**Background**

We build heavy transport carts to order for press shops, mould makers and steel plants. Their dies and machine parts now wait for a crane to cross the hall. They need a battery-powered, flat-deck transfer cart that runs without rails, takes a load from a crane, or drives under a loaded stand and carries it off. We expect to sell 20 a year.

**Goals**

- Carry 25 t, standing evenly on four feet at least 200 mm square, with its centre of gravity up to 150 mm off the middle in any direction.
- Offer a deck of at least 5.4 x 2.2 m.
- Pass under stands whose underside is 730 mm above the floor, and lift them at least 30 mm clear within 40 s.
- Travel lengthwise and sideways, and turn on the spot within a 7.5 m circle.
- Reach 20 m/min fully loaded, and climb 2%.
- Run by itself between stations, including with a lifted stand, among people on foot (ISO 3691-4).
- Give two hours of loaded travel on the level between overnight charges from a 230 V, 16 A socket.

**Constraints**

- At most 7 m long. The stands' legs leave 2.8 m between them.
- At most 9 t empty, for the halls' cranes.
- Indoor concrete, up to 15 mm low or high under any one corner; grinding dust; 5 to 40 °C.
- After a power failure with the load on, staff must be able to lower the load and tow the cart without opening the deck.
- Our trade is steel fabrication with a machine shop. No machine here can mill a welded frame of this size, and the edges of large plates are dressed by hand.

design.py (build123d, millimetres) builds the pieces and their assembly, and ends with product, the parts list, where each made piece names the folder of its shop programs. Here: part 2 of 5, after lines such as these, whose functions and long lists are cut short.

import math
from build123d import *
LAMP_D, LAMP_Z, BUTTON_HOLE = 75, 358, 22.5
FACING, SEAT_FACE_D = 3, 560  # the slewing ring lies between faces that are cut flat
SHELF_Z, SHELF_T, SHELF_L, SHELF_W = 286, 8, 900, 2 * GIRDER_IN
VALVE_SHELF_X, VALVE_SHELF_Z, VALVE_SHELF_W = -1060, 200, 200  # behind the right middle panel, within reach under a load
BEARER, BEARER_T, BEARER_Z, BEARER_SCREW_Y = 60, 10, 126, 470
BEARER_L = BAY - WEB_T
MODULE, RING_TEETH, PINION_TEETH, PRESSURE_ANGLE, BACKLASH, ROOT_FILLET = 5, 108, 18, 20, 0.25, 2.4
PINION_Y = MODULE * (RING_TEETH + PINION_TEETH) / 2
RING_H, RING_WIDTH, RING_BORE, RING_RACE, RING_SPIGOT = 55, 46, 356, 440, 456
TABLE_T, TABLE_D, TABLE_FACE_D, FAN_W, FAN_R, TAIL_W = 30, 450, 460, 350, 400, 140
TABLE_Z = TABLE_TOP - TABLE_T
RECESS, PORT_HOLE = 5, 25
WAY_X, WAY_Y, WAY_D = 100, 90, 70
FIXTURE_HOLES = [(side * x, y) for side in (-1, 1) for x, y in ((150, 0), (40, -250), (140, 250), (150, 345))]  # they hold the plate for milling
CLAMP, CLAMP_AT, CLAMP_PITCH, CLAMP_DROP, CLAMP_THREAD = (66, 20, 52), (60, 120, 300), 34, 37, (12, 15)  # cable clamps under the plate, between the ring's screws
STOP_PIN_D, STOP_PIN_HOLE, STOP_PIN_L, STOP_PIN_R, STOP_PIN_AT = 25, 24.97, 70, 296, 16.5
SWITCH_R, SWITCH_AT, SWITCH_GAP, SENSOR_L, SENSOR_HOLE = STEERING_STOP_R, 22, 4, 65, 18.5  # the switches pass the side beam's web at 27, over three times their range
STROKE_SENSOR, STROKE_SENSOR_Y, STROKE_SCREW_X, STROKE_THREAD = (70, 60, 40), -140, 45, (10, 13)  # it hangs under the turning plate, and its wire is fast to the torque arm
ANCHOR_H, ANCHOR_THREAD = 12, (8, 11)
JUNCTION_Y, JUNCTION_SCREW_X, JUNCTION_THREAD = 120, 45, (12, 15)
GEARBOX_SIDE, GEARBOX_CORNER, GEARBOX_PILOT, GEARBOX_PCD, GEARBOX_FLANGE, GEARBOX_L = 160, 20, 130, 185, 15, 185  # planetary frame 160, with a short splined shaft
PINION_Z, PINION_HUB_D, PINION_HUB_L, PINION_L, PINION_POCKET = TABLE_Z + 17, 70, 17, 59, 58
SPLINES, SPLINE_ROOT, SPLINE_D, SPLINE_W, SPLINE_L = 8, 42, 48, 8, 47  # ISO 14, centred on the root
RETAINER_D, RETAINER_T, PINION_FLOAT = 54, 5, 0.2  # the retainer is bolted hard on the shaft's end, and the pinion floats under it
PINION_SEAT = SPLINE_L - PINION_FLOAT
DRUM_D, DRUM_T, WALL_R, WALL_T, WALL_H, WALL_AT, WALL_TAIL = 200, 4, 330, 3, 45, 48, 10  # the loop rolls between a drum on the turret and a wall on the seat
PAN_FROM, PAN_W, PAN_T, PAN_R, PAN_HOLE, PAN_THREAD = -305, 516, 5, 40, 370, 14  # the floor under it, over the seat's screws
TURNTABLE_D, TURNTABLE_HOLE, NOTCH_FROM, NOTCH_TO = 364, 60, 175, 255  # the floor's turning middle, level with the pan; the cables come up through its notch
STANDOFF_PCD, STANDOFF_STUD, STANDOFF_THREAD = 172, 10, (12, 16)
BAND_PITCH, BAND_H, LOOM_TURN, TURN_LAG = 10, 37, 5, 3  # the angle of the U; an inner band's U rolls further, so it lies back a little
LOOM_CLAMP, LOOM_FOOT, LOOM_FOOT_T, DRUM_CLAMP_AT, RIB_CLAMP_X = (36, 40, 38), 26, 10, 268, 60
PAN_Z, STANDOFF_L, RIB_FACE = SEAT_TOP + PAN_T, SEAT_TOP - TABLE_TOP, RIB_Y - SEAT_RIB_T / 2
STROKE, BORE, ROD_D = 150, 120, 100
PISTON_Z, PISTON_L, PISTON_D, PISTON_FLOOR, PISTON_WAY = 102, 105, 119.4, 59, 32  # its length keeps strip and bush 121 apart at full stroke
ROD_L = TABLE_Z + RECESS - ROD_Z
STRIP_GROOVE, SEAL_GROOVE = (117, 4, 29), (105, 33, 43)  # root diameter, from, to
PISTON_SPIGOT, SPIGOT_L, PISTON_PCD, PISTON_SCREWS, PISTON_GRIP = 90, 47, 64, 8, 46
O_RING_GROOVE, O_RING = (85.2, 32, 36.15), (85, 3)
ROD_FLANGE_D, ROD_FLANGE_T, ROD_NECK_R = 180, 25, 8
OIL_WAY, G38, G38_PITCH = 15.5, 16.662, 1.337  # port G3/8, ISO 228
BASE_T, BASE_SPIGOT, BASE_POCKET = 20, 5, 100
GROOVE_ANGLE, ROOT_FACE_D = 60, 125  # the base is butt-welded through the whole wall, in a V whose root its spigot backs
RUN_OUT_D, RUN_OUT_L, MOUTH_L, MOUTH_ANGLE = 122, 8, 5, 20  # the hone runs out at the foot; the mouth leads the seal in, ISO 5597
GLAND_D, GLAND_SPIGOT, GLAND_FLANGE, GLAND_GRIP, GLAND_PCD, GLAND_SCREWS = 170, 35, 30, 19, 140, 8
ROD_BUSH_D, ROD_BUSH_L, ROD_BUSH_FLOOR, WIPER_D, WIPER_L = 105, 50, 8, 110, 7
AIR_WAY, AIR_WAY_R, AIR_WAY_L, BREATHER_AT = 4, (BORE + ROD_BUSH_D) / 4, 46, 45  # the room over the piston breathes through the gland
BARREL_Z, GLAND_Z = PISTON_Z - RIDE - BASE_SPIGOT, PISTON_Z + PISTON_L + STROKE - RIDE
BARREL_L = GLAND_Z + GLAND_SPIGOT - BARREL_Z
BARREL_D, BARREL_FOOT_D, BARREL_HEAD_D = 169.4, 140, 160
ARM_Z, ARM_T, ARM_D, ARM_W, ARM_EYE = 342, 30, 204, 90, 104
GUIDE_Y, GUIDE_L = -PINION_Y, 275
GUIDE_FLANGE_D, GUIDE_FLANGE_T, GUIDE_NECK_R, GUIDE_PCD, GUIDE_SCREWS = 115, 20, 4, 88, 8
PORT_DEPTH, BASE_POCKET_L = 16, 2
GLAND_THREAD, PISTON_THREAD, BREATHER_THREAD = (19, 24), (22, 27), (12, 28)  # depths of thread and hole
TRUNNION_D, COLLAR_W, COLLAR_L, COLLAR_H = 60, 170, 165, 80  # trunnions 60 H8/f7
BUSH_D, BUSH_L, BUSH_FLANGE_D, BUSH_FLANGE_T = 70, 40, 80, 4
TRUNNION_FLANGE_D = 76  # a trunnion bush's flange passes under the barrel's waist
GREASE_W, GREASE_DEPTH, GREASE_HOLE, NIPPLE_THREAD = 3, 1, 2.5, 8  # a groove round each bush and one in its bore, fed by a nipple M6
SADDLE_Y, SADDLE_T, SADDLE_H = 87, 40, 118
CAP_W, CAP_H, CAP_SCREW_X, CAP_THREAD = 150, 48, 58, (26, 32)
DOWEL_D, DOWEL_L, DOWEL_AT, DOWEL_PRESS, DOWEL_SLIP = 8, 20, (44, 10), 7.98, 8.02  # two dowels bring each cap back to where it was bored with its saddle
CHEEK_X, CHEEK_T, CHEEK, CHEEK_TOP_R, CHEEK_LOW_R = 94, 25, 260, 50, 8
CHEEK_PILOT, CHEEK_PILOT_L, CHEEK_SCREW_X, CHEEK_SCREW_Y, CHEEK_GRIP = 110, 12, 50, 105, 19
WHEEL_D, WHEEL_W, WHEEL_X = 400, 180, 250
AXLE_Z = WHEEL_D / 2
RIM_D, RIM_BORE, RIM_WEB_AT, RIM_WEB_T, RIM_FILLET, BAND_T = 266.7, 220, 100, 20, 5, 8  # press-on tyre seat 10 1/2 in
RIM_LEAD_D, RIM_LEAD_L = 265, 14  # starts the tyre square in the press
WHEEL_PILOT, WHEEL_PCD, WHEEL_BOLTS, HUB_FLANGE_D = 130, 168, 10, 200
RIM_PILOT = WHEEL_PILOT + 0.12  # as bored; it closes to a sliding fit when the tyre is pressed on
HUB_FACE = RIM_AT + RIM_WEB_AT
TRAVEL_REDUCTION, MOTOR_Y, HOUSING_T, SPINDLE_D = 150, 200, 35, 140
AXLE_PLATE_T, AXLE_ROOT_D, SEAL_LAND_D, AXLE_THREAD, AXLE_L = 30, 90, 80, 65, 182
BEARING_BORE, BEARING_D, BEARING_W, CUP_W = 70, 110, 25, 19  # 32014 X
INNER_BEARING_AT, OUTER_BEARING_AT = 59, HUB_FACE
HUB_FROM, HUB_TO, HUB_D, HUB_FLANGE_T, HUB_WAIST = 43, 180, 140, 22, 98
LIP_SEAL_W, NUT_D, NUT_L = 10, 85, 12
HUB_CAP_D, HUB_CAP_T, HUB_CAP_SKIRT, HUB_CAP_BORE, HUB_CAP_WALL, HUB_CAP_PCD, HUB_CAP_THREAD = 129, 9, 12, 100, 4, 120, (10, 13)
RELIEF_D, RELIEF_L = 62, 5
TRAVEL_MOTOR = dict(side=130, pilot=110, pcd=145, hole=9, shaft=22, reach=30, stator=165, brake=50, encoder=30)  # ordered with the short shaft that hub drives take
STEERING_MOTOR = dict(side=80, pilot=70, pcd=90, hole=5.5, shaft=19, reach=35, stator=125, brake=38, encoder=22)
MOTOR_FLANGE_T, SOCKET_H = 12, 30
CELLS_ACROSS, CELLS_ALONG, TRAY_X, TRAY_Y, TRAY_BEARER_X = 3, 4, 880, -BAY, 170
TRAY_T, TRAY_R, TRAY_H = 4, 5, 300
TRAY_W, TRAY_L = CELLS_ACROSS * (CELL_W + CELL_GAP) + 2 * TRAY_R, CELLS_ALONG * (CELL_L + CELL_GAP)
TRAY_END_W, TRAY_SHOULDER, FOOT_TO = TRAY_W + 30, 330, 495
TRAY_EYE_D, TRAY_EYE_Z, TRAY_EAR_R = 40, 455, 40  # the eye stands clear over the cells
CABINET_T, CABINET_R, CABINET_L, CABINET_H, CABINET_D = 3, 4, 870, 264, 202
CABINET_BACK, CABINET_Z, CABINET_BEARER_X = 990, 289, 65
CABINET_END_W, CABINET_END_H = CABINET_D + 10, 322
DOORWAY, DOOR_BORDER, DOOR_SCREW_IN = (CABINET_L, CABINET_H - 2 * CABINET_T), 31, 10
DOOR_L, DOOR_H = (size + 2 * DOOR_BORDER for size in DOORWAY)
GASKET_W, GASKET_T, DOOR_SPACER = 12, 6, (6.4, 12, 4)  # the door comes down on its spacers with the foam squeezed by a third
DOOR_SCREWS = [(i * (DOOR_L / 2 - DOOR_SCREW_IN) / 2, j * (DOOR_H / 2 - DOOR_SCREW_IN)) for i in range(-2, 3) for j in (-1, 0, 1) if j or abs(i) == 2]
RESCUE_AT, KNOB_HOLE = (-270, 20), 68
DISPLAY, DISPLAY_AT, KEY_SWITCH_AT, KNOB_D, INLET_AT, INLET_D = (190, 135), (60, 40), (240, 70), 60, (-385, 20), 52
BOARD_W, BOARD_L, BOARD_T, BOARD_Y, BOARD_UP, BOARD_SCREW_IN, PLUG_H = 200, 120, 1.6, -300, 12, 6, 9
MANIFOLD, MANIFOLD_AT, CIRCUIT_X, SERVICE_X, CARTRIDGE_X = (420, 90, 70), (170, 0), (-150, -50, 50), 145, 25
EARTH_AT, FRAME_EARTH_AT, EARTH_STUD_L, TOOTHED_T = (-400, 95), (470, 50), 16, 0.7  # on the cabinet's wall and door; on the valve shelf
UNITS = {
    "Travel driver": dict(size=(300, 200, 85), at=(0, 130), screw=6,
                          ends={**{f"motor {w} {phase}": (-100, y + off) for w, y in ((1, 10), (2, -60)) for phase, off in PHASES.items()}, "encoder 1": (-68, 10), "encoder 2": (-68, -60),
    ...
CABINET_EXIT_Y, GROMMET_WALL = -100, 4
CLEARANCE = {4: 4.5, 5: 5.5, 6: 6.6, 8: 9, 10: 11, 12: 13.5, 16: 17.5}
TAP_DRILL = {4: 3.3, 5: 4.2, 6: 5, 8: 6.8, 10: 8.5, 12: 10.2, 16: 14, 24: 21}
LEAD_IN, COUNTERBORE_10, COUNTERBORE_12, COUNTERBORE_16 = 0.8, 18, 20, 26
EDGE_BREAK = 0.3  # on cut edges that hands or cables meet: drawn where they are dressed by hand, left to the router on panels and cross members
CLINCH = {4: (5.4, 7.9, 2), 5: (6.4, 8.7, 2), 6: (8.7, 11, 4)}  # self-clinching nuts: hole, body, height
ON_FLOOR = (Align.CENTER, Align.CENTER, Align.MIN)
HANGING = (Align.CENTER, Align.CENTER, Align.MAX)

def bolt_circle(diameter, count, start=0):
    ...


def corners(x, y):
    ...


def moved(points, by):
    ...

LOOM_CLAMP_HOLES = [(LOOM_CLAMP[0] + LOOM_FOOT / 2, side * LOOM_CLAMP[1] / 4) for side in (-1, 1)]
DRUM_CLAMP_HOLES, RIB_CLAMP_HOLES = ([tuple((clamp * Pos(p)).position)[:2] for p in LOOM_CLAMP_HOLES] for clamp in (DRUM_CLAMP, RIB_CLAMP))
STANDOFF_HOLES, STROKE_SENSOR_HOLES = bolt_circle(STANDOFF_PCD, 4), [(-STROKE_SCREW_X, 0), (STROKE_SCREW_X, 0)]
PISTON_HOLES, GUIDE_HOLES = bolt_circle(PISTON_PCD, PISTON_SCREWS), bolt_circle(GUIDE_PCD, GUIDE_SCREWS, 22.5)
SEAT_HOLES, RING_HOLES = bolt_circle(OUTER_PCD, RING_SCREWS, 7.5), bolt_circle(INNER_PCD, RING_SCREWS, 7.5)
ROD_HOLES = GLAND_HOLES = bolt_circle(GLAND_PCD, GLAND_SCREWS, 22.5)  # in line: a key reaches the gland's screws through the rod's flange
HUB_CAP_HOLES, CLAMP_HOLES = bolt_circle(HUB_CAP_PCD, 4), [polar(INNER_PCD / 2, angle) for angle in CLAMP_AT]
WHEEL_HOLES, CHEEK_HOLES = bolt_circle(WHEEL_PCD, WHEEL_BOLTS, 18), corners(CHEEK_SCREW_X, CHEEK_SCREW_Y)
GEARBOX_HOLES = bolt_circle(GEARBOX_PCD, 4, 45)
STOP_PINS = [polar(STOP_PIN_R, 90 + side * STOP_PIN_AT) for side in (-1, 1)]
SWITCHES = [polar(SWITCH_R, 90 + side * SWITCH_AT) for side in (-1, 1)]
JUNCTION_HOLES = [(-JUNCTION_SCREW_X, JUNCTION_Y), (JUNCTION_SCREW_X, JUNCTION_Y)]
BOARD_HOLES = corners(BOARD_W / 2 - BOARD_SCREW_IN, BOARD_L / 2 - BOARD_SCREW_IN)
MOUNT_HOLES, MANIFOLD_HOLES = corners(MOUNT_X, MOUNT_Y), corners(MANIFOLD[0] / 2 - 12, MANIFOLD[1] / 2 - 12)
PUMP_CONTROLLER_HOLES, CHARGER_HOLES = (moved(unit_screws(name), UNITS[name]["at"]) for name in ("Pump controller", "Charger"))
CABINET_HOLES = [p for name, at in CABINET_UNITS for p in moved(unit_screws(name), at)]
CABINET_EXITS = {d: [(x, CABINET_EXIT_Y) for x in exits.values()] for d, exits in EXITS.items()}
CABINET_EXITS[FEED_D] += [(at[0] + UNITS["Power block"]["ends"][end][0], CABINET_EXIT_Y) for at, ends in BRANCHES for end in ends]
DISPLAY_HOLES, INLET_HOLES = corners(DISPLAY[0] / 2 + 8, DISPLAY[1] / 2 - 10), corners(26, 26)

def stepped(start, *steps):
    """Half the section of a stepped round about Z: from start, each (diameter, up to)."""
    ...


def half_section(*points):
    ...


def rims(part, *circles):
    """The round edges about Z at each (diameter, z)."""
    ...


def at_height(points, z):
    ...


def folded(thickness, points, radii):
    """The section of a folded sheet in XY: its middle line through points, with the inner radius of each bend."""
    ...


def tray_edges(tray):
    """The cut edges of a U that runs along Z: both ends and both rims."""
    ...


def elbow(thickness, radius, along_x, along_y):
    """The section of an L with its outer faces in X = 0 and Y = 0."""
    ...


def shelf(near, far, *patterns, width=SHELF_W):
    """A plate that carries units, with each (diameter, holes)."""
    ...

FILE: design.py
def make_valve_shelf():
    """From cross member to cross member along X, with the cart's middle toward +Y."""
    with BuildPart() as plate:
        add(shelf(-VALVE_SHELF_W / 2, VALVE_SHELF_W / 2, (6, PUMP_CONTROLLER_HOLES), (8, moved(MANIFOLD_HOLES, MANIFOLD_AT)), (6, [FRAME_EARTH_AT]), width=BEARER_L))
        chamfer([edge for face in plate.faces().filter_by(Axis.Z) for edge in face.outer_wire().edges()], EDGE_BREAK)
    return plate.part


def make_charger_shelf():
    return shelf(-SHELF_L / 2 + 240, SHELF_L / 2 - 110, (6, CHARGER_HOLES))


# Steering

def gear_outline(teeth):
    """Involute teeth, the first on +X."""
    pitch = MODULE * teeth / 2
    base, root, tip = pitch * math.cos(math.radians(PRESSURE_ANGLE)), pitch - 1.25 * MODULE, pitch + MODULE
    involute = lambda r: math.degrees(math.tan(math.acos(base / r)) - math.acos(base / r))
    half = lambda r: math.degrees((math.pi * MODULE / 2 - BACKLASH) / (2 * pitch)) + involute(pitch) - involute(max(r, base))
    start = max(base, root)
    flank = [start + (tip - start) * (k / 4) ** 1.5 for k in range(5)]
    with BuildLine() as tooth:
        for side in (-1, 1):
            points = [polar(r, side * half(r)) for r in flank]
            if root < base:
                Spline(*points)
                Line(polar(root, side * half(root)), points[0])
            else:
                ThreePointArc(points[0], points[3], points[-1])
        RadiusArc(polar(tip, -half(tip)), polar(tip, half(tip)), -tip)
        RadiusArc(polar(root, half(root)), polar(root, 360 / teeth - half(root)), -root)
    return Face(Wire([edge.rotate(Axis.Z, 360 * k / teeth) for k in range(teeth) for edge in tooth.edges()]))


def race(diameter, z, play):
    """Half the section of a bought bearing's row of rolling elements, drawn as a bead."""
    r, size = diameter / 2 + play, 6 + play
    return half_section((r - 1, z - size), (r, z - size), (r + size, z), (r, z + size), (r - 1, z + size))


def make_slewing_ring_outer():
    with BuildPart() as ring:
        extrude(Pos(0, 0, RING_H - RING_WIDTH) * Rot(0, 0, 180 / RING_TEETH) * gear_outline(RING_TEETH), RING_WIDTH, dir=(0, 0, 1))
        revolve(stepped(RING_H, (RING_SPIGOT - 0.1, RING_H + 4)), Axis.Z)
        Hole(RING_RACE / 2 + 0.1)
        revolve(race(RING_RACE, RING_H / 2, 0.1), Axis.Z, mode=Mode.SUBTRACT)
        with Locations(*SEAT_HOLES):
            Hole(16 / 2)
    return ring.part


def make_slewing_ring_inner():
    with BuildPart() as ring:
        revolve(stepped(0, (RING_RACE, RING_WIDTH)), Axis.Z)
        revolve(race(RING_RACE, RING_H / 2, 0), Axis.Z)
        Hole(RING_BORE / 2)
        with Locations(*RING_HOLES):
            Hole(CLEARANCE[16] / 2)
    return ring.part


def turning_plate_outline():
    with BuildSketch() as outline:
        Rectangle(FAN_W, FAN_R + 10, align=(Align.CENTER, Align.MIN))
        Circle(FAN_R, mode=Mode.INTERSECT)
        Circle(TABLE_D / 2)
        with Locations((0, GUIDE_Y / 2)):
            SlotCenterToCenter(-GUIDE_Y, TAIL_W, rotation=90)
        fillet([v for v in outline.vertices() if v.Y > GUIDE_Y + 1 and TAIL_W / 2 - 1 < abs(v.X) < FAN_W / 2 + 1], 25)
        with Locations(*corners(WAY_X, WAY_Y)):
            Circle(WAY_D / 2, mode=Mode.SUBTRACT)
    return outline.sketch


RING_PILOT = RING_BORE - 0.1
TABLE_TOP_THREADS = ((5, JUNCTION_HOLES, JUNCTION_THREAD), (8, STANDOFF_HOLES, STANDOFF_THREAD))
TABLE_UNDER_THREADS = ((6, CLAMP_HOLES, CLAMP_THREAD), (5, moved(STROKE_SENSOR_HOLES, (0, STROKE_SENSOR_Y)), STROKE_THREAD))


def make_turning_plate():
    """Underside on Z = 0, with the pilots for rod and guide pin. On top, the ring's face and pilot are cut with the reducer's bore, which fixes the gears' centres."""
    with BuildPart() as plate:
        extrude(turning_plate_outline(), TABLE_T)
        with BuildSketch(Plane.XY.offset(TABLE_T)):
            Circle(TABLE_FACE_D / 2)
            Circle(RING_PILOT / 2, mode=Mode.SUBTRACT)
        extrude(amount=-FACING, mode=Mode.SUBTRACT)
        chamfer(rims(plate, (RING_PILOT, TABLE_T)), LEAD_IN)
        for y, pilot, depth in ((0, ROD_FLANGE_D, RECESS), (GUIDE_Y, GUIDE_FLANGE_D, RECESS), (PINION_Y, GEARBOX_PILOT, TABLE_T)):
            with Locations((0, y)):
                Cylinder(pilot / 2, depth, align=ON_FLOOR, mode=Mode.SUBTRACT)
                Cone(pilot / 2 + LEAD_IN, pilot / 2, LEAD_IN, align=ON_FLOOR, mode=Mode.SUBTRACT)
        for diameter, holes in ((PORT_HOLE, [(0, 0)]), (CLEARANCE[16], ROD_HOLES), (12, moved(GUIDE_HOLES, (0, GUIDE_Y))), (16, RING_HOLES), (STOP_PIN_HOLE, STOP_PINS),
                                (12, moved(GEARBOX_HOLES, (0, PINION_Y))), (SENSOR_HOLE, SWITCHES), (CLEARANCE[6], FIXTURE_HOLES)):
            with Locations(*holes):
                Hole(diameter / 2)
        for d, holes, (thread, hole) in TABLE_TOP_THREADS:
            with Locations(*at_height(holes, TABLE_T)):
                Hole(d / 2, thread)
                Hole(TAP_DRILL[d] / 2, hole)
        for d, holes, (thread, hole) in TABLE_UNDER_THREADS:
            with Locations(*[Pos(p) * Rot(180, 0, 0) for p in holes]):
                Hole(d / 2, thread)
                Hole(TAP_DRILL[d] / 2, hole)
    return plate.part


def make_turntable():
    """It carries the cables that are wound on the drum; the hose's swivel stands in its middle."""
    with BuildPart() as disc:
        with BuildSketch():
            Circle(TURNTABLE_D / 2)
            Polygon((0, 0), polar(TURNTABLE_D, NOTCH_FROM), polar(TURNTABLE_D, NOTCH_TO), align=None, mode=Mode.SUBTRACT)
            Circle(DRUM_D / 2)
            for diameter, holes in ((TURNTABLE_HOLE, [(0, 0)]), (CLEARANCE[8], STANDOFF_HOLES), (6, DRUM_CLAMP_HOLES)):
                with Locations(*holes):
                    Circle(diameter / 2, mode=Mode.SUBTRACT)
        extrude(amount=PAN_T)
    return disc.part


def make_loom_drum():
    with BuildPart() as drum:
        Cylinder(DRUM_D / 2, LOOM_CLAMP[2], align=ON_FLOOR)
        Hole(DRUM_D / 2 - DRUM_T)
    return drum.part


PINION_BORE, PINION_SLOT_D, PINION_SLOT_W = SPLINE_ROOT + 0.03, SPLINE_D + 0.4, SPLINE_W + 0.04


def make_steering_pinion():
    with BuildPart() as pinion:
        with BuildSketch(Plane.XY.offset(PINION_HUB_L)) as teeth:
            add(gear_outline(PINION_TEETH))
            fillet([v for v in teeth.vertices() if math.hypot(v.X, v.Y) < MODULE * (PINION_TEETH / 2 - 1.2)], ROOT_FILLET)
        extrude(amount=PINION_L - PINION_HUB_L)
        revolve(stepped(0, (PINION_HUB_D, PINION_HUB_L)), Axis.Z)
        revolve(stepped(0, (PINION_BORE, PINION_SEAT), (PINION_POCKET, PINION_L)), Axis.Z, mode=Mode.SUBTRACT)
        chamfer(rims(pinion, (PINION_BORE, 0), (PINION_HUB_D, 0), (PINION_POCKET, PINION_L)), 1)
        with PolarLocations(0, SPLINES // 2, angular_range=180):
            Box(PINION_SLOT_D, PINION_SLOT_W, PINION_SEAT, align=ON_FLOOR, mode=Mode.SUBTRACT)
    return pinion.part


def make_pinion_retainer():
    with BuildPart() as disc:
        Cylinder(RETAINER_D / 2, RETAINER_T, align=ON_FLOOR)
        Hole(CLEARANCE[12] / 2)
    return disc.part


# Lift cylinder

ROD_FIT = ROD_D - 0.08  # f7 once it is chromed
SPIGOT_FIT, ROD_FLANGE_FIT, ROD_NECK = PISTON_SPIGOT - 0.05, ROD_FLANGE_D - 0.12, ROD_L - ROD_FLANGE_T


def make_piston_rod():
    """In one piece with the flange that takes the wheels' side load into the turning plate; the oil comes down its middle."""
    groove = O_RING_GROOVE
    with BuildPart() as rod:
        revolve(stepped(0, (SPIGOT_FIT, groove[1]), (groove[0], groove[2]), (SPIGOT_FIT, SPIGOT_L), (ROD_FIT, ROD_NECK), (ROD_FLANGE_FIT, ROD_L)), Axis.Z)
        fillet(rims(rod, (ROD_FIT, ROD_NECK)), ROD_NECK_R)
        chamfer(rims(rod, (SPIGOT_FIT, 0), (ROD_FIT, SPIGOT_L)), 1.5)
        chamfer(rims(rod, (ROD_FLANGE_FIT, ROD_NECK), (ROD_FLANGE_FIT, ROD_L)), 1)
        Hole(OIL_WAY / 2)
        chamfer(rims(rod, (OIL_WAY, 0)), 0.6)
        with Locations((0, 0, ROD_L)):
            Hole(G38 / 2, PORT_DEPTH)
        with Locations(*at_height(ROD_HOLES, ROD_L)):
            Hole(16 / 2, ROD_FLANGE_T)
        with Locations(*[Pos(p) * Rot(180, 0, 0) for p in PISTON_HOLES]):
            Hole(12 / 2, PISTON_THREAD[0])
            Hole(TAP_DRILL[12] / 2, PISTON_THREAD[1])
    return rod.part


def make_piston():
    """Its long skirt is the stop tube, and the guide strip lies lowest, as far from the gland's bush as it can. Its screws draw the rod's end onto its floor."""
    strip, seal = STRIP_GROOVE, SEAL_GROOVE
    with BuildPart() as piston:
        revolve(stepped(0, (PISTON_D, strip[1]), (strip[0], strip[2]), (PISTON_D, seal[1]), (seal[0], seal[2]), (PISTON_D, PISTON_L)), Axis.Z)
        revolve(stepped(0, (PISTON_WAY, PISTON_FLOOR), (PISTON_SPIGOT, PISTON_L)), Axis.Z, mode=Mode.SUBTRACT)
        chamfer(rims(piston, (PISTON_D, 0), (PISTON_D, PISTON_L)), 1)
        chamfer(rims(piston, (PISTON_SPIGOT, PISTON_L)), 1.5)
        with Locations(*[Pos(p) * Rot(180, 0, 0) for p in PISTON_HOLES]):
            CounterBoreHole(CLEARANCE[12] / 2, COUNTERBORE_12 / 2, PISTON_FLOOR - PISTON_GRIP, PISTON_FLOOR)
    return piston.part


BARREL_FOOT_FIT, BARREL_HEAD_FIT, BASE_FIT, GLAND_FIT = BARREL_FOOT_D - 0.1, BARREL_HEAD_D - 0.1, RUN_OUT_D - 0.1, BORE - 0.05
COLLAR_SHOULDER, ARM_SHOULDER = AXLE_Z + COLLAR_H / 2 - BARREL_Z, ARM_Z - BARREL_Z
MOUTH_D = BORE + 2 * MOUTH_L * math.tan(math.radians(MOUTH_ANGLE))
WELD_BEVEL = (BARREL_FOOT_FIT - ROOT_FACE_D) / 2 * math.tan(math.radians(GROOVE_ANGLE / 2))


def make_cylinder_barrel():
    """Its thick waist bears on the collar, carries the torque arm and stops the rocker. It is honed with both welded on, and the base goes in last."""
    with BuildPart() as barrel:
        Cone(ROOT_FACE_D / 2, BARREL_FOOT_FIT / 2, WELD_BEVEL, align=ON_FLOOR)
        revolve(stepped(WELD_BEVEL, (BARREL_FOOT_FIT, COLLAR_SHOULDER), (BARREL_D, ARM_SHOULDER), (BARREL_HEAD_FIT, BARREL_L)), Axis.Z)
        revolve(stepped(0, (RUN_OUT_D, RUN_OUT_L), (BORE, BARREL_L)), Axis.Z, mode=Mode.SUBTRACT)
        chamfer(rims(barrel, (BARREL_HEAD_FIT, BARREL_L)), 1)
        with Locations((0, 0, BARREL_L)):
            Cone(BORE / 2, MOUTH_D / 2, MOUTH_L, align=HANGING, mode=Mode.SUBTRACT)
        with Locations(*at_height(GLAND_HOLES, BARREL_L)):
            Hole(10 / 2, GLAND_THREAD[0])
            Hole(TAP_DRILL[10] / 2, GLAND_THREAD[1])
    return barrel.part


def make_cylinder_base():
    with BuildPart() as base:
        revolve(stepped(-BASE_T, (BARREL_FOOT_FIT, -WELD_BEVEL), (BASE_FIT, BASE_SPIGOT)), Axis.Z)
        Cone(BARREL_FOOT_FIT / 2, ROOT_FACE_D / 2, WELD_BEVEL, align=HANGING)
        chamfer(rims(base, (BARREL_FOOT_FIT, -BASE_T), (BASE_FIT, BASE_SPIGOT)), 1)
        with Locations((0, 0, BASE_SPIGOT)):
            Hole(BASE_POCKET / 2, BASE_POCKET_L)
    return base.part


TRUNNION_FIT, TRUNNION_END = TRUNNION_D - 0.06, SADDLE_Y + SADDLE_T


def make_trunnion_collar():
    with BuildPart() as collar:
        Box(COLLAR_W, COLLAR_L, COLLAR_H)
        Cylinder(TRUNNION_FIT / 2, 2 * TRUNNION_END, rotation=(90, 0, 0))
        ends = collar.edges().filter_by(GeomType.CIRCLE).group_by(Axis.Y)
        chamfer(ends[0] + ends[-1], 1)
        Hole(BARREL_FOOT_D / 2)
        chamfer(rims(collar, (BARREL_FOOT_D, COLLAR_H / 2)), 1)
    return collar.part


def torque_arm_outline():
    with BuildSketch() as outline:
        Circle(ARM_D / 2)
        Rectangle(ARM_W, -GUIDE_Y, align=(Align.CENTER, Align.MAX))
        with Locations((0, GUIDE_Y)):
            Circle(ARM_EYE / 2)
        fillet([v for v in outline.vertices() if abs(abs(v.X) - ARM_W / 2) < 0.01], 15)
    return outline.sketch


ARM_NIPPLE = (0, GUIDE_Y - ARM_EYE / 2, ARM_T / 2)


def make_torque_arm():
    with BuildPart() as arm:
        extrude(torque_arm_outline(), ARM_T)
        Hole(BARREL_HEAD_D / 2)
        with Locations((0, GUIDE_Y)):
            Hole(BUSH_D / 2)
        with Locations((0, GUIDE_Y, ARM_T - LEAD_IN)):
            Cone(BUSH_D / 2, BUSH_D / 2 + LEAD_IN, LEAD_IN, align=ON_FLOOR, mode=Mode.SUBTRACT)
        with Locations(Pos(ARM_NIPPLE) * Rot(90, 0, 0)):
            CounterBoreHole(TAP_DRILL[6] / 2, 6 / 2, NIPPLE_THREAD, ARM_EYE / 2)
        with Locations((0, STROKE_SENSOR_Y, ARM_T)):
            Hole(4 / 2, ANCHOR_THREAD[0])
            Hole(TAP_DRILL[4] / 2, ANCHOR_THREAD[1])
    return arm.part


GLAND_L = GLAND_SPIGOT + GLAND_FLANGE

def make_cylinder_gland():
    with BuildPart() as gland:
        revolve(stepped(0, (GLAND_FIT, GLAND_SPIGOT), (GLAND_D, GLAND_L)), Axis.Z)
        revolve(stepped(0, (ROD_D + 1, ROD_BUSH_FLOOR), (ROD_BUSH_D, GLAND_L - WIPER_L), (WIPER_D, GLAND_L)), Axis.Z, mode=Mode.SUBTRACT)
        chamfer(rims(gland, (GLAND_FIT, 0), (GLAND_D, GLAND_L), (WIPER_D, GLAND_L), (ROD_BUSH_D, GLAND_L - WIPER_L)), LEAD_IN)
        with Locations(*at_height(GLAND_HOLES, GLAND_L)):
            CounterBoreHole(CLEARANCE[10] / 2, COUNTERBORE_10 / 2, GLAND_FLANGE - GLAND_GRIP)
        with Locations(Pos(0, GLAND_D / 2, BREATHER_AT) * Rot(-90, 0, 0)):
            Hole(10 / 2, BREATHER_THREAD[0])
            Hole(TAP_DRILL[10] / 2, BREATHER_THREAD[1])
            with Locations((0, 0, -BREATHER_THREAD[1])):
                Cone(0, TAP_DRILL[10] / 2, 0.3 * TAP_DRILL[10], align=HANGING, mode=Mode.SUBTRACT)
        with Locations(Pos(0, AIR_WAY_R, 0) * Rot(180, 0, 0)):
            Hole(AIR_WAY / 2, AIR_WAY_L)
    return gland.part


GUIDE_FLANGE_FIT, GUIDE_NECK = GUIDE_FLANGE_D - 0.1, GUIDE_L - GUIDE_FLANGE_T


def make_guide_pin():
    """It carries the steering torque, and its flange takes the bending into the turning plate."""
    with BuildPart() as pin:
        revolve(stepped(0, (TRUNNION_FIT, GUIDE_NECK), (GUIDE_FLANGE_FIT, GUIDE_L)), Axis.Z)
        fillet(rims(pin, (TRUNNION_FIT, GUIDE_NECK)), GUIDE_NECK_R)
        chamfer(rims(pin, (TRUNNION_FIT, 0)), 1.5)
        chamfer(rims(pin, (GUIDE_FLANGE_FIT, GUIDE_NECK), (GUIDE_FLANGE_FIT, GUIDE_L)), 1)
        with Locations(*at_height(GUIDE_HOLES, GUIDE_L)):
            Hole(CLEARANCE[12] / 2, GUIDE_FLANGE_T)
    return pin.part


TRUNNION_BUSH = (BUSH_D + 0.03, TRUNNION_D + 0.05, SADDLE_T / 2)  # outside, bore and the grooves' place; the cap nips it
GUIDE_BUSH = (BUSH_D + 0.09, TRUNNION_D + 0.4, ARM_T / 2)  # pressed in; its play lets pin and rod stand a little out of true


def flanged_bush(flange, outside, bore, grease):
    with BuildPart() as bush:
        revolve(stepped(-BUSH_FLANGE_T, (flange, 0), (outside, grease - GREASE_W / 2), (outside - 2 * GREASE_DEPTH, grease + GREASE_W / 2), (outside, BUSH_L)), Axis.Z)
        Hole(bore / 2)
        chamfer(rims(bush, (outside, BUSH_L), (bore, BUSH_L), (bore, -BUSH_FLANGE_T)), 1)
        with Locations((0, 0, grease)):
            Cylinder(bore / 2 + GREASE_DEPTH, GREASE_W, mode=Mode.SUBTRACT)
            Cylinder(GREASE_HOLE / 2, outside, rotation=(0, 90, 0), mode=Mode.SUBTRACT)
    return bush.part


def make_trunnion_bush():
    return flanged_bush(TRUNNION_FLANGE_D, *TRUNNION_BUSH)


def make_guide_bush():
    return flanged_bush(BUSH_FLANGE_D, *GUIDE_BUSH)


# Rocker yoke

def cheek_outline():
    with BuildSketch() as outline:
        Rectangle(CHEEK, CHEEK)
        low, high = outline.vertices().group_by(Axis.Y)
        fillet(high, CHEEK_TOP_R)
        fillet(outline.vertices().group_by(Axis.Y)[0], CHEEK_LOW_R)
    return outline.sketch


def make_yoke_cheek():
    """Its outer face, with the pilot for a hub reducer or a stub axle, is on top; it sets camber and toe, and is cut in the welded yoke."""
    with BuildPart() as cheek:
        extrude(cheek_outline(), CHEEK_T)
        chamfer(cheek.edges().filter_by(Plane.XY), EDGE_BREAK)
        with Locations((0, 0, CHEEK_T)):
            Hole(CHEEK_PILOT / 2, CHEEK_PILOT_L)
        chamfer(rims(cheek, (CHEEK_PILOT, CHEEK_T)), LEAD_IN)
        with Locations(*CHEEK_HOLES):
            Hole(16 / 2)
    return cheek.part


CAP_SCREWS = [(-CAP_SCREW_X, 0, SADDLE_T / 2), (CAP_SCREW_X, 0, SADDLE_T / 2)]
CAP_NIPPLE = (0, CAP_H, SADDLE_T / 2)
DOWELS, DOWEL_HOLE = [(side * DOWEL_AT[0], 0, DOWEL_AT[1]) for side in (-1, 1)], DOWEL_L / 2 + 1


def make_yoke_saddle():
    with BuildPart() as saddle:
        with BuildSketch():
            Rectangle(2 * CHEEK_X, SADDLE_H, align=(Align.CENTER, Align.MAX))
            Circle(BUSH_D / 2, mode=Mode.SUBTRACT)
        extrude(amount=SADDLE_T)
        with Locations(*[Pos(p) * Rot(-90, 0, 0) for p in CAP_SCREWS]):
            Hole(12 / 2, CAP_THREAD[0])
            Hole(TAP_DRILL[12] / 2, CAP_THREAD[1])
        with Locations(*[Pos(p) * Rot(-90, 0, 0) for p in DOWELS]):
            Hole(DOWEL_PRESS / 2, DOWEL_HOLE)
    return saddle.part


def make_trunnion_cap():
    with BuildPart() as cap:
        with BuildSketch():
            Rectangle(CAP_W, CAP_H, align=(Align.CENTER, Align.MIN))
            Circle(BUSH_D / 2, mode=Mode.SUBTRACT)
        extrude(amount=SADDLE_T)
        with Locations(*[Pos(p) * Rot(-90, 0, 0) for p in CAP_SCREWS]):
            Hole(CLEARANCE[12] / 2)
        with Locations(*[Pos(p) * Rot(90, 0, 0) for p in DOWELS]):
            Hole(DOWEL_SLIP / 2, DOWEL_HOLE)
        with Locations(Pos(CAP_NIPPLE) * Rot(-90, 0, 0)):
            CounterBoreHole(TAP_DRILL[6] / 2, 6 / 2, NIPPLE_THREAD, CAP_H)
    return cap.part


# Wheels

RIM_RAMP = (RIM_D - RIM_LEAD_D) / 2


def make_wheel_rim():
    step = WHEEL_W - RIM_LEAD_L
    with BuildPart() as rim:
        revolve(half_section((0, 0), (RIM_D / 2, 0), (RIM_D / 2, step - RIM_RAMP), (RIM_LEAD_D / 2, step), (RIM_LEAD_D / 2, WHEEL_W), (0, WHEEL_W)), Axis.Z)
        revolve(stepped(0, (RIM_BORE, RIM_WEB_AT), (RIM_PILOT, RIM_WEB_AT + RIM_WEB_T), (RIM_BORE, WHEEL_W)), Axis.Z, mode=Mode.SUBTRACT)
        chamfer(rims(rim, (RIM_D, 0), (RIM_LEAD_D, WHEEL_W), (RIM_BORE, 0), (RIM_BORE, WHEEL_W), (RIM_PILOT, RIM_WEB_AT)), 1)
        fillet(rims(rim, (RIM_BORE, RIM_WEB_AT), (RIM_BORE, RIM_WEB_AT + RIM_WEB_T)), RIM_FILLET)
        with Locations(*WHEEL_HOLES):
            Hole(CLEARANCE[16] / 2)
    return rim.part


def make_axle_plate():
    with BuildPart() as plate:
        extrude(cheek_outline(), AXLE_PLATE_T)
        Hole(AXLE_ROOT_D / 2)
        with Locations(*at_height(CHEEK_HOLES, AXLE_PLATE_T)):
            CounterBoreHole(CLEARANCE[16] / 2, COUNTERBORE_16 / 2, AXLE_PLATE_T - CHEEK_GRIP)
        chamfer(rims(plate, (AXLE_ROOT_D, 0)), 1)
    return plate.part


AXLE_ROOT_FIT, AXLE_SEAT, AXLE_SHOULDER = AXLE_ROOT_D + 0.08, BEARING_BORE - 0.02, OUTER_BEARING_AT + BEARING_W - 1  # the axle stands, so the cones slide on: g6
AXLE_HEAD_FIT = CHEEK_PILOT - 0.05


def make_stub_axle():
    """Its head is clamped in the cheek's pilot; the end has a thread M65 x 2 for the locknut."""
    with BuildPart() as axle:
        revolve(stepped(-CHEEK_PILOT_L, (AXLE_HEAD_FIT, 0), (AXLE_ROOT_FIT, AXLE_PLATE_T), (SEAL_LAND_D, INNER_BEARING_AT), (AXLE_SEAT, AXLE_SHOULDER),
                        (RELIEF_D, AXLE_SHOULDER + RELIEF_L), (AXLE_THREAD, AXLE_L)), Axis.Z)
        chamfer(rims(axle, (AXLE_HEAD_FIT, -CHEEK_PILOT_L), (AXLE_ROOT_FIT, AXLE_PLATE_T), (SEAL_LAND_D, INNER_BEARING_AT), (AXLE_SEAT, AXLE_SHOULDER)), 1)
        chamfer(rims(axle, (AXLE_THREAD, AXLE_L)), 1.5)
    return axle.part


PILOT_FIT, CUP_SEAT = WHEEL_PILOT - 0.05, BEARING_D - 0.05  # the hub turns under the load, so the cups sit tight: P7


def make_idle_hub():
    with BuildPart() as hub:
        revolve(stepped(HUB_FROM, (HUB_D, HUB_FACE - HUB_FLANGE_T), (HUB_FLANGE_D, HUB_FACE), (PILOT_FIT, HUB_TO)), Axis.Z)
        revolve(stepped(HUB_FROM, (CUP_SEAT, INNER_BEARING_AT + BEARING_W), (HUB_WAIST, OUTER_BEARING_AT), (CUP_SEAT, HUB_TO)), Axis.Z, mode=Mode.SUBTRACT)
        chamfer(rims(hub, (CUP_SEAT, HUB_FROM), (CUP_SEAT, HUB_TO), (HUB_D, HUB_FROM), (PILOT_FIT, HUB_TO), (HUB_FLANGE_D, HUB_FACE)), 1)
        with Locations(*WHEEL_HOLES):
            Hole(16 / 2)
        with Locations(*at_height(HUB_CAP_HOLES, HUB_TO)):
            Hole(4 / 2, HUB_CAP_THREAD[0])
            Hole(TAP_DRILL[4] / 2, HUB_CAP_THREAD[1])
    return hub.part


HUB_CAP_FIT = CUP_SEAT - 0.1


def make_hub_cap():
    with BuildPart() as cap:
        revolve(stepped(-HUB_CAP_SKIRT, (HUB_CAP_FIT, 0), (HUB_CAP_D, HUB_CAP_T)), Axis.Z)
        revolve(stepped(-HUB_CAP_SKIRT, (HUB_CAP_BORE, HUB_CAP_T - HUB_CAP_WALL)), Axis.Z, mode=Mode.SUBTRACT)
        chamfer(rims(cap, (HUB_CAP_FIT, -HUB_CAP_SKIRT), (HUB_CAP_D, HUB_CAP_T)), 0.5)
        with Locations(*HUB_CAP_HOLES):
            Hole(CLEARANCE[4] / 2)
    return cap.part


# Battery trays and cabinet

def tray_section():
    side, floor = TRAY_W / 2 + TRAY_T / 2, TRAY_T / 2
    return TRAY_T, [(-side, TRAY_H), (-side, floor), (side, floor), (side, TRAY_H)], (TRAY_R, TRAY_R)


def make_battery_tray():
    """A U with its floor on Y = 0, running along Z."""
    with BuildPart() as tray:
        extrude(folded(*tray_section()), TRAY_L / 2, both=True)
        chamfer(tray_edges(tray), EDGE_BREAK)
    return tray.part


def end_wall(section, width, screws):
    """An L along Z: the wall's inner face in X = 0, the foot on Y = 0 toward +X."""
    with BuildPart() as wall:
        extrude(folded(*section), width / 2, both=True)
        with Locations(*[Pos(p) * Rot(90, 0, 0) for p in screws]):
            Hole(CLEARANCE[10] / 2)
    return wall.part


TRAY_END = (elbow(TRAY_T, TRAY_R, FOOT_TO - TRAY_L / 2, TRAY_EYE_Z + TRAY_EAR_R + 1), TRAY_END_W, [(BEARER_SCREW_Y - TRAY_L / 2, 0, z) for z in (-TRAY_BEARER_X, TRAY_BEARER_X)])
CABINET_END = (elbow(CABINET_T, CABINET_R, FOOT_TO - CABINET_L / 2, CABINET_END_H), CABINET_END_W,
               [(BEARER_SCREW_Y - CABINET_L / 2, 0, z) for z in (-CABINET_BEARER_X, CABINET_BEARER_X)])


def gable_waste():
    """What is cut away beside the tray end's ear: X across the wall, Y up."""
    reach, rise = TRAY_END_W / 2, TRAY_EYE_Z - TRAY_SHOULDER
    slope = math.degrees(math.atan2(rise, reach) + math.asin(TRAY_EAR_R / math.hypot(reach, rise)))
    (x, y), = moved([polar(TRAY_EAR_R, 90 - slope)], (0, TRAY_EYE_Z))
    with BuildSketch() as waste:
        with BuildLine():
            Polyline((x, y), (reach, TRAY_SHOULDER), (reach + 1, TRAY_SHOULDER), (reach + 1, 2 * TRAY_EYE_Z), (-reach - 1, 2 * TRAY_EYE_Z), (-reach - 1, TRAY_SHOULDER), (-reach, TRAY_SHOULDER), (-x, y))
            RadiusArc((-x, y), (x, y), TRAY_EAR_R)
        make_face()
        with Locations((0, TRAY_EYE_Z)):
            Circle(TRAY_EYE_D / 2)
    return waste.sketch


def make_tray_end():
    with BuildPart() as wall:
        add(end_wall(*TRAY_END))
        extrude(Plane.ZY * gable_waste(), 2 * TRAY_T, both=True, mode=Mode.SUBTRACT)
        toe = wall.edges().filter_by(Axis.Z).group_by(Axis.X)[-1]
        chamfer(wall.edges().filter_by(Axis.Z, reverse=True) + toe, EDGE_BREAK)
    return wall.part


def make_cabinet_end():
    return end_wall(*CABINET_END)


def cabinet_section():
    side, back = CABINET_H / 2 - CABINET_T / 2, -CABINET_T / 2
    return CABINET_T, [(-side, CABINET_D), (-side, back), (side, back), (side, CABINET_D)], [CABINET_R] * 2


def make_cabinet_shell():
    """A U along X: the back wall's inside on Z = 0, open toward +Z. Its seams with the ends and the door frame are welded tight."""
    with BuildPart() as shell:
        extrude(Plane.YZ * folded(*cabinet_section()), CABINET_L / 2, both=True)
        for diameter, holes in ((CLINCH[5][0], CABINET_HOLES), (6, [EARTH_AT]), *((d + 2 * GROMMET_WALL, exits) for d, exits in CABINET_EXITS.items())):
            with Locations(*holes):
                Hole(diameter / 2)
    return shell.part


def make_door_frame():
    """One flat face all round the doorway, for the gasket."""
    with BuildPart() as frame:
        with BuildSketch():
            RectangleRounded(DOOR_L, DOOR_H, 4)
            RectangleRounded(*DOORWAY, 2, mode=Mode.SUBTRACT)
            with Locations(*DOOR_SCREWS):
                Circle(CLINCH[6][0] / 2, mode=Mode.SUBTRACT)
        extrude(amount=CABINET_T)
    return frame.part


DOOR_NUTS = moved(DISPLAY_HOLES, DISPLAY_AT) + moved(INLET_HOLES, INLET_AT)


def make_cabinet_door():
    with BuildPart() as door:
        with BuildSketch():
            RectangleRounded(DOOR_L, DOOR_H, 4)
            for diameter, holes in ((CLEARANCE[6], DOOR_SCREWS), (BUTTON_HOLE, [KEY_SWITCH_AT, RESCUE_AT]), (KNOB_HOLE, [UNITS["Isolator"]["at"]]), (INLET_D + 1, [INLET_AT]),
                                    (CLINCH[4][0], DOOR_NUTS), (6, [EARTH_AT])):
                with Locations(*holes):
                    Circle(diameter / 2, mode=Mode.SUBTRACT)
            with Locations(DISPLAY_AT):
                Rectangle(DISPLAY[0] + 0.5, DISPLAY[1] + 0.5, mode=Mode.SUBTRACT)
        extrude(amount=CABINET_T)
    return door.part


def make_node_board():
    with BuildPart() as board:
        with BuildSketch():
            Rectangle(BOARD_W, BOARD_L)
            with Locations(*BOARD_HOLES):
                Circle(4.3 / 2, mode=Mode.SUBTRACT)
        extrude(amount=BOARD_T)
    return board.part


# Bought: standard parts

def make_cap_screw(d, length):
    head = {5: 8.5, 6: 10, 8: 13}.get(d, 1.5 * d + (d == 10))
    with BuildPart() as screw:
        revolve(half_section((0, -length), (d / 2 - 0.6, -length), (d / 2, 0.6 - length), (d / 2, 0), (head / 2, 0), (head / 2, 0.9 * d), (0.44 * head, d), (0, d)), Axis.Z)
        with BuildSketch(Plane.XY.offset(d)):
            RegularPolygon({5: 4, 6: 5, 8: 6, 10: 8, 12: 10, 16: 14}[d] / 2, 6, major_radius=False)
        extrude(amount=-0.55 * d, mode=Mode.SUBTRACT)
    return screw.part


def make_button_screw(d, length):
    head, height, key = {4: (7.6, 2.2, 2.5), 5: (9.5, 2.75, 3), 6: (10.5, 3.3, 4), 8: (14, 4.4, 5)}[d]
    with BuildPart() as screw:
        with BuildSketch(Plane.XZ):
            with BuildLine():
                Polyline((0.2 * head, height), (0, height), (0, -length), (d / 2 - 0.5, -length), (d / 2, 0.5 - length), (d / 2, 0), (head / 2, 0), (head / 2, 0.15 * height))
                RadiusArc((head / 2, 0.15 * height), (0.2 * head, height), -0.55 * head)
            make_face()
        revolve(axis=Axis.Z)
        with BuildSketch(Plane.XY.offset(height)):
            RegularPolygon(key / 2, 6, major_radius=False)
        extrude(amount=-0.6 * height, mode=Mode.SUBTRACT)
    return screw.part


def make_hexagon_bolt(d, length):
    flats, height = {10: (16, 6.4), 12: (18, 7.5), 16: (24, 10)}[d]
    with BuildPart() as bolt:
        with BuildSketch():
            RegularPolygon(flats / 2, 6, major_radius=False)
        extrude(amount=height)
        revolve(half_section((0, -length), (d / 2 - 0.6, -length), (d / 2, 0.6 - length), (d / 2, 0), (0, 0)), Axis.Z)
    return bolt.part


def make_nut(d, flats, height):
    with BuildPart() as nut:
        with BuildSketch():
            RegularPolygon(flats / 2, 6, major_radius=False)
            Circle(d / 2, mode=Mode.SUBTRACT)
        extrude(amount=height)
    return nut.part


def make_clinch_nut(d):
    shank, body, height = CLINCH[d]
    with BuildPart() as nut:
        revolve(stepped(-0.9, (shank, 0), (body, height)), Axis.Z)
        Hole(d / 2)
    return nut.part


def make_earth_stud():
    with BuildPart() as stud:
        revolve(stepped(0, (6, EARTH_STUD_L)), Axis.Z)
        chamfer(rims(stud, (6, EARTH_STUD_L)), 0.6)
    return stud.part


def make_o_ring(bore, cord):
    with BuildPart() as ring:
        Torus((bore + cord) / 2, cord / 2)
    return ring.part


def make_cable_clamp():
    """Hangs from Z = 0, with the motor's cores on -X and the encoder's cable on +X."""
    with BuildPart() as clamp:
        Box(*CLAMP, align=HANGING)
        Hole(CLEARANCE[6] / 2)
        for side, cable in ((-1, 21), (1, 8)):
            with Locations(Pos(side * CLAMP_PITCH / 2, 0, -CLAMP_DROP) * Rot(90, 0, 0)):
                Hole(cable / 2 + 0.2)
    return clamp.part


def make_loom_clamp(bands):
    """Its rubber jaw presses so many bands of cables, which run along Y, against a wall in X = 0."""
    with BuildPart() as clamp:
        with Locations((LOOM_CLAMP[0], 0)):
            Box(LOOM_CLAMP[0] - bands * BAND_PITCH + 0.5, *LOOM_CLAMP[1:], align=(Align.MAX, Align.CENTER, Align.MIN))
            Box(LOOM_FOOT, LOOM_CLAMP[1], LOOM_FOOT_T, align=(Align.MIN, Align.CENTER, Align.MIN))
        with Locations(*LOOM_CLAMP_HOLES):
            Hole(CLEARANCE[6] / 2)
    return clamp.part


def make_standoff():
    with BuildPart() as standoff:
        with BuildSketch():
            RegularPolygon(13 / 2, 6, major_radius=False)
        extrude(amount=STANDOFF_L)
        Cylinder(8 / 2, STANDOFF_STUD, align=HANGING)
        with Locations((0, 0, STANDOFF_L)):
            Hole(8 / 2, 14)
    return standoff.part


def make_door_gasket():
    """Drawn as it is before the door squeezes it."""
    with BuildPart() as gasket:
        with BuildSketch():
            RectangleRounded(*(size + 2 * GASKET_W for size in DOORWAY), GASKET_W + 2)
            RectangleRounded(*DOORWAY, 2, mode=Mode.SUBTRACT)
        extrude(amount=GASKET_T)
    return gasket.part


def make_cable_gland(d):
    flats, dome, height, bore = {16: (19, 21.2, 25, 10), 20: (24, 26, 28, 13)}[d]
    with BuildPart() as gland:
        revolve(stepped(-8, (d, 0), (d - 0.8, 5.5), (dome, height)), Axis.Z)
        chamfer(rims(gland, (dome, height)), 3)
        with BuildSketch():
            RegularPolygon(flats / 2, 6, major_radius=False)
        extrude(amount=3.5)
        Hole(bore / 2)
    return gland.part


def make_grease_nipple():
    with BuildPart() as nipple:
        revolve(stepped(-5.5, (6, 0), (4.5, 6.5), (6.5, 10.5)), Axis.Z)
        chamfer(rims(nipple, (6.5, 10.5), (6.5, 6.5)), 0.9)
        with BuildSketch():
            RegularPolygon(7 / 2, 6, major_radius=False)
        extrude(amount=3)
        Hole(1)
    return nipple.part


def make_sleeve(bore, outside, length):
    with BuildPart() as sleeve:
        Cylinder(outside / 2, length, align=ON_FLOOR)
        Hole(bore / 2)
    return sleeve.part


def make_cable_bush(hole, length, wall=2):
    """Pushed into a hole; its collar stands on Z = 0."""
    with BuildPart() as bush:
        revolve(stepped(-length, (hole, 0), (hole + 5, 2)), Axis.Z)
        Hole(hole / 2 - wall)
        chamfer(rims(bush, (hole, -length), (hole - 2 * wall, 2)), 1)
    return bush.part


def make_sealing_grommet(cable):
    return make_cable_bush(cable + 2 * GROMMET_WALL, 8, GROMMET_WALL)


def make_dowel(d, length):
    with BuildPart() as pin:
        Cylinder(d / 2, length, align=ON_FLOOR)
        chamfer(pin.edges().filter_by(GeomType.CIRCLE), d / 10)
    return pin.part


# Bought: drives

def motor_body(motor, start, end):
    with BuildPart() as body:
        with BuildSketch(Plane.XY.offset(-start)):
            RegularPolygon(motor["side"] / 2 - 2, 8, major_radius=False, rotation=22.5)
        extrude(amount=start - end)
    return body.part


def motor_socket(motor, part):
    """The middle of the power socket, on the brake's housing, or of the encoder's."""
    back = motor["stator"] + (motor["brake"] / 2 if part == "brake" else motor["brake"] + motor["encoder"] / 2)
    return Vector(0, motor["side"] / 2 - 2 + SOCKET_H / 2, -back)


def motor_key(motor, start, end):
    """The key DIN 6885, 6 x 6, that a motor's shaft comes with."""
    with BuildPart() as key:
        with Locations((0, 0, start)):
            Box(motor["shaft"] / 2 + 2.5, 6, end - start, align=(Align.MIN, Align.CENTER, Align.MIN))
    return key.part


def make_motor_stator(motor):
    with BuildPart() as stator:
        with BuildSketch():
            RectangleRounded(motor["side"], motor["side"], 8)
            with Locations(*bolt_circle(motor["pcd"], 4, 45)):
                Circle(motor["hole"] / 2, mode=Mode.SUBTRACT)
        extrude(amount=-MOTOR_FLANGE_T)
        add(motor_body(motor, MOTOR_FLANGE_T, motor["stator"]))
        revolve(stepped(0, (motor["pilot"] - 0.04, 3)), Axis.Z)
        revolve(stepped(-motor["stator"], (motor["shaft"] + 0.1, 15 - motor["stator"]), (motor["side"] / 2 + 1, -25), (motor["shaft"] + 0.1, 3)), Axis.Z, mode=Mode.SUBTRACT)
    return stator.part


def make_motor_rotor(motor):
    with BuildPart() as rotor:
        tail = motor["stator"] + motor["brake"]
        revolve(stepped(-tail - motor["encoder"] / 2, (8, -tail + 1), (motor["shaft"], 15.1 - motor["stator"]), (motor["side"] / 2, -25.1), (motor["shaft"], motor["reach"])), Axis.Z)
        chamfer(rims(rotor, (motor["shaft"], motor["reach"])), 1)
        add(motor_key(motor, 9, motor["reach"] - 2))
    return rotor.part


def make_motor_brake(motor):
    with BuildPart() as brake:
        add(motor_body(motor, motor["stator"], motor["stator"] + motor["brake"]))
        with Locations(motor_socket(motor, "brake")):
            Box(SOCKET_H, SOCKET_H, SOCKET_H)
        Hole(motor["shaft"] / 2 + 1, motor["stator"] + motor["brake"])
    return brake.part


def make_motor_encoder(motor):
    front = motor["stator"] + motor["brake"]
    with BuildPart() as encoder:
        add(motor_body(motor, front, front + motor["encoder"]))
        chamfer(encoder.edges().group_by(Axis.Z)[0], 2)
        with Locations(motor_socket(motor, "encoder")):
            Box(SOCKET_H, SOCKET_H, 16)
        with Locations((0, 0, -front)):
            Hole(5, motor["encoder"] / 2 + 1)
    return encoder.part


def make_reducer_input(motor, diameter, length):
    """The hollow, keyed input that takes the motor's shaft."""
    with BuildPart() as hub:
        revolve(stepped(INPUT_FROM, (diameter, length)), Axis.Z)
        revolve(stepped(INPUT_FROM, (motor["shaft"], motor["reach"])), Axis.Z, mode=Mode.SUBTRACT)
        add(motor_key(motor, INPUT_FROM, motor["reach"]), mode=Mode.SUBTRACT)
    return hub.part


def motor_seat(motor, diameter, length):
    """What a reducer leaves free for the motor's pilot and its own input."""
    return stepped(0, (motor["pilot"], 4), (motor["shaft"] + 8, INPUT_FROM - 0.1), (diameter + 0.1, length + 0.1))


# The hub reducer's offset stage by its pitch circles, 3:1 through an idler; the planetary stages give 50:1
INPUT_D, IDLER_D, SUN_WHEEL_D, SUN_SHAFT_D, INPUT_FROM = 60, 80, 180, 30, 8
IDLER_X = (SUN_WHEEL_D + IDLER_D) / 2
STEERING_INPUT_D = 38
STEERING_INPUT_L, TRAVEL_INPUT_L = 70, HOUSING_T - 3
CARRIER_D, CARRIER_TOP, SHAFT_D, SHAFT_SHOULDER = 125, -20, 55, PINION_Z - TABLE_Z
SHAFT_END = SHAFT_SHOULDER + SPLINE_L


def make_steering_reducer():
    """Its flange bears on Z = 0, and the motor hangs below."""
    with BuildPart() as housing:
        with BuildSketch():
            RectangleRounded(GEARBOX_SIDE, GEARBOX_SIDE, GEARBOX_CORNER)
            with Locations(*GEARBOX_HOLES):
                Circle(CLEARANCE[12] / 2, mode=Mode.SUBTRACT)
        extrude(amount=-GEARBOX_FLANGE)
        revolve(stepped(15 - GEARBOX_L, (96, 40 - GEARBOX_L), (GEARBOX_SIDE - 2, 0), (GEARBOX_PILOT - 0.04, 12)), Axis.Z)
        with BuildSketch(Plane.XY.offset(-GEARBOX_L)):
            RectangleRounded(STEERING_MOTOR["side"], STEERING_MOTOR["side"], 8)
        extrude(amount=15)
        revolve(Pos(0, 0, -GEARBOX_L) * motor_seat(STEERING_MOTOR, STEERING_INPUT_D, STEERING_INPUT_L), Axis.Z, mode=Mode.SUBTRACT)
        revolve(stepped(STEERING_INPUT_L - GEARBOX_L, (CARRIER_D + 0.1, CARRIER_TOP + 0.1), (SHAFT_D + 0.1, 12)), Axis.Z, mode=Mode.SUBTRACT)
        with Locations(*at_height(bolt_circle(STEERING_MOTOR["pcd"], 4, 45), -GEARBOX_L)):
            Hole(5 / 2, 12)
    return housing.part


def make_steering_reducer_output():
    with BuildPart() as shaft:
        revolve(stepped(STEERING_INPUT_L - GEARBOX_L + 0.1, (CARRIER_D, CARRIER_TOP), (SHAFT_D, SHAFT_SHOULDER)), Axis.Z)
        with BuildSketch(Plane.XY.offset(SHAFT_SHOULDER)):
            with PolarLocations(0, SPLINES // 2, angular_range=180):
                Rectangle(SHAFT_D, SPLINE_W)
            Circle(SPLINE_D / 2, mode=Mode.INTERSECT)
            Circle(SPLINE_ROOT / 2)
        extrude(amount=SHAFT_END - SHAFT_SHOULDER)
        with Locations((0, 0, SHAFT_END)):
            Hole(12 / 2, 30)
    return shaft.part


SPINDLE_END = HUB_FACE - 15


def make_hub_reducer():
    """Its flange bears on the cheek at Z = 0; the offset input lies toward +X."""
    with BuildPart() as housing:
        extrude(cheek_outline(), HOUSING_T)
        with BuildSketch():
            with Locations((MOTOR_Y - 30, 0)):
                RectangleRounded(TRAVEL_MOTOR["side"] + 60, TRAVEL_MOTOR["side"] + 6, 14)
        extrude(amount=HOUSING_T)
        revolve(stepped(2 - CHEEK_PILOT_L, (AXLE_HEAD_FIT, 0), (SPINDLE_D, SPINDLE_END)), Axis.Z)
        for z in (INNER_BEARING_AT, SPINDLE_END - 25):
            revolve(race(SPINDLE_D, z, 0), Axis.Z)
        with Locations(*at_height(CHEEK_HOLES, HOUSING_T)):
            CounterBoreHole(CLEARANCE[16] / 2, COUNTERBORE_16 / 2, HOUSING_T - CHEEK_GRIP)
        revolve(Pos(MOTOR_Y, 0, 0) * motor_seat(TRAVEL_MOTOR, INPUT_D, TRAVEL_INPUT_L), Axis((MOTOR_Y, 0, 0), (0, 0, 1)), mode=Mode.SUBTRACT)
        with Locations(*moved(bolt_circle(TRAVEL_MOTOR["pcd"], 4, 45), (MOTOR_Y, 0))):
            Hole(8 / 2, 18)
        revolve(stepped(INPUT_FROM - 0.1, (SUN_WHEEL_D + 1, TRAVEL_INPUT_L - 3.9), (SUN_SHAFT_D + 0.1, SPINDLE_END)), Axis.Z, mode=Mode.SUBTRACT)
        with Locations((IDLER_X, 0, INPUT_FROM - 0.1)):
            Cylinder(IDLER_D / 2 + 1, TRAVEL_INPUT_L - INPUT_FROM - 3.8, align=ON_FLOOR, mode=Mode.SUBTRACT)
            Cylinder(10, TRAVEL_INPUT_L - INPUT_FROM, align=ON_FLOOR)
    return housing.part


def make_hub_reducer_idler():
    with BuildPart() as idler:
        revolve(stepped(INPUT_FROM, (IDLER_D - 0.5, TRAVEL_INPUT_L - 4)), Axis.Z)
        Hole(10.05)
    return idler.part


def make_hub_reducer_sun():
    with BuildPart() as sun:
        revolve(stepped(INPUT_FROM, (SUN_WHEEL_D - 0.5, TRAVEL_INPUT_L - 4), (SUN_SHAFT_D, SPINDLE_END + 0.5)), Axis.Z)
    return sun.part


def make_hub_reducer_drum():
    with BuildPart() as drum:
        revolve(stepped(HOUSING_T + 2, (HUB_FLANGE_D, HUB_FACE), (PILOT_FIT, HUB_TO)), Axis.Z)
        revolve(stepped(HOUSING_T + 2, (SPINDLE_D + 0.1, SPINDLE_END + 1)), Axis.Z, mode=Mode.SUBTRACT)
        for z in (INNER_BEARING_AT, SPINDLE_END - 25):
            revolve(race(SPINDLE_D, z, 0.05), Axis.Z, mode=Mode.SUBTRACT)
        chamfer(rims(drum, (PILOT_FIT, HUB_TO), (HUB_FLANGE_D, HUB_FACE)), 1)
        with Locations(*at_height(WHEEL_HOLES, HUB_FACE)):
            Hole(16 / 2, 25)
    return drum.part


# Bought: wheels and bearings

def make_tyre():
    with BuildPart() as tyre:
        with BuildSketch(Plane.XZ) as section:
            Polygon((RIM_D / 2 + BAND_T, 0), (WHEEL_D / 2, 5), (WHEEL_D / 2, WHEEL_W - 5), (RIM_D / 2 + BAND_T, WHEEL_W), align=None)
            fillet(section.vertices().group_by(Axis.X)[-1], 8)
        revolve(axis=Axis.Z)
    return tyre.part


RACE_LARGE, RACE_SMALL = 52, 46


def make_bearing_cone():
    """Inner ring with its rollers; the back face is on Z = 0."""
    with BuildPart() as cone:
        revolve(half_section((BEARING_BORE / 2 + 1.5, 0), (42, 0), (RACE_LARGE, BEARING_W - CUP_W), (RACE_SMALL, BEARING_W), (BEARING_BORE / 2, BEARING_W), (BEARING_BORE / 2, 1.5)), Axis.Z)
    return cone.part


def make_bearing_cup():
    outside = BEARING_D / 2
    with BuildPart() as cup:
        revolve(half_section((RACE_LARGE + 0.04, BEARING_W - CUP_W), (outside, BEARING_W - CUP_W), (outside, BEARING_W - 1.5), (outside - 1.5, BEARING_W), (RACE_SMALL + 0.04, BEARING_W)), Axis.Z)
    return cup.part


def make_lip_seal(shaft, outside, width):
    r, out = shaft / 2, outside / 2
    with BuildPart() as seal:
        revolve(half_section((r + 1, 0), (out, 0), (out, width), (out - 1.5, width), (out - 1.5, 2), (r + 2, 2), (r + 2, width - 1), (r + 0.5, width - 1), (r - 0.2, width - 2.5)), Axis.Z)
    return seal.part


def make_piston_seal():
    """A U-cup with its lips toward the oil."""
    root, width = SEAL_GROOVE[0] / 2, SEAL_GROOVE[2] - SEAL_GROOVE[1] - 0.1
    with BuildPart() as seal:
        revolve(half_section((root, 0), (root + 2, 0), (root + 3.75, 4), (BORE / 2 - 1.5, 0), (BORE / 2 + 0.8, 0.5), (BORE / 2 - 0.3, 5), (BORE / 2 - 0.3, width), (root, width)), Axis.Z)
    return seal.part


def make_locknut():
    with BuildPart() as nut:
        revolve(stepped(0, (NUT_D - 6, 2), (NUT_D, NUT_L)), Axis.Z)
        Hole(AXLE_THREAD / 2)
        with PolarLocations(NUT_D / 2, 4):
            Box(6, 7, 3 * NUT_L, mode=Mode.SUBTRACT)
    return nut.part


# Bought: hydraulics

VALVE_NECK, BURST_VALVE_H = 45, 124


def make_burst_valve():
    """Its stud is screwed into the rod at Z = 0; the swivel for the hose is on top."""
    with BuildPart() as valve:
        revolve(stepped(-12, (G38, 0), (22, VALVE_NECK + 40), (30, BURST_VALVE_H - 12), (16, BURST_VALVE_H)), Axis.Z)
        with BuildSketch(Plane.XY.offset(VALVE_NECK)):
            RegularPolygon(27 / 2, 6, major_radius=False)
        extrude(amount=36)
        Hole(4)
    return valve.part


def make_breather():
    with BuildPart() as plug:
        revolve(stepped(-8, (10, 0), (11, 10)), Axis.Z)
        with BuildSketch():
            RegularPolygon(13 / 2, 6, major_radius=False)
        extrude(amount=4)
        with Locations((0, 0, 8)):
            Hole(2.5, 16)
    return plug.part
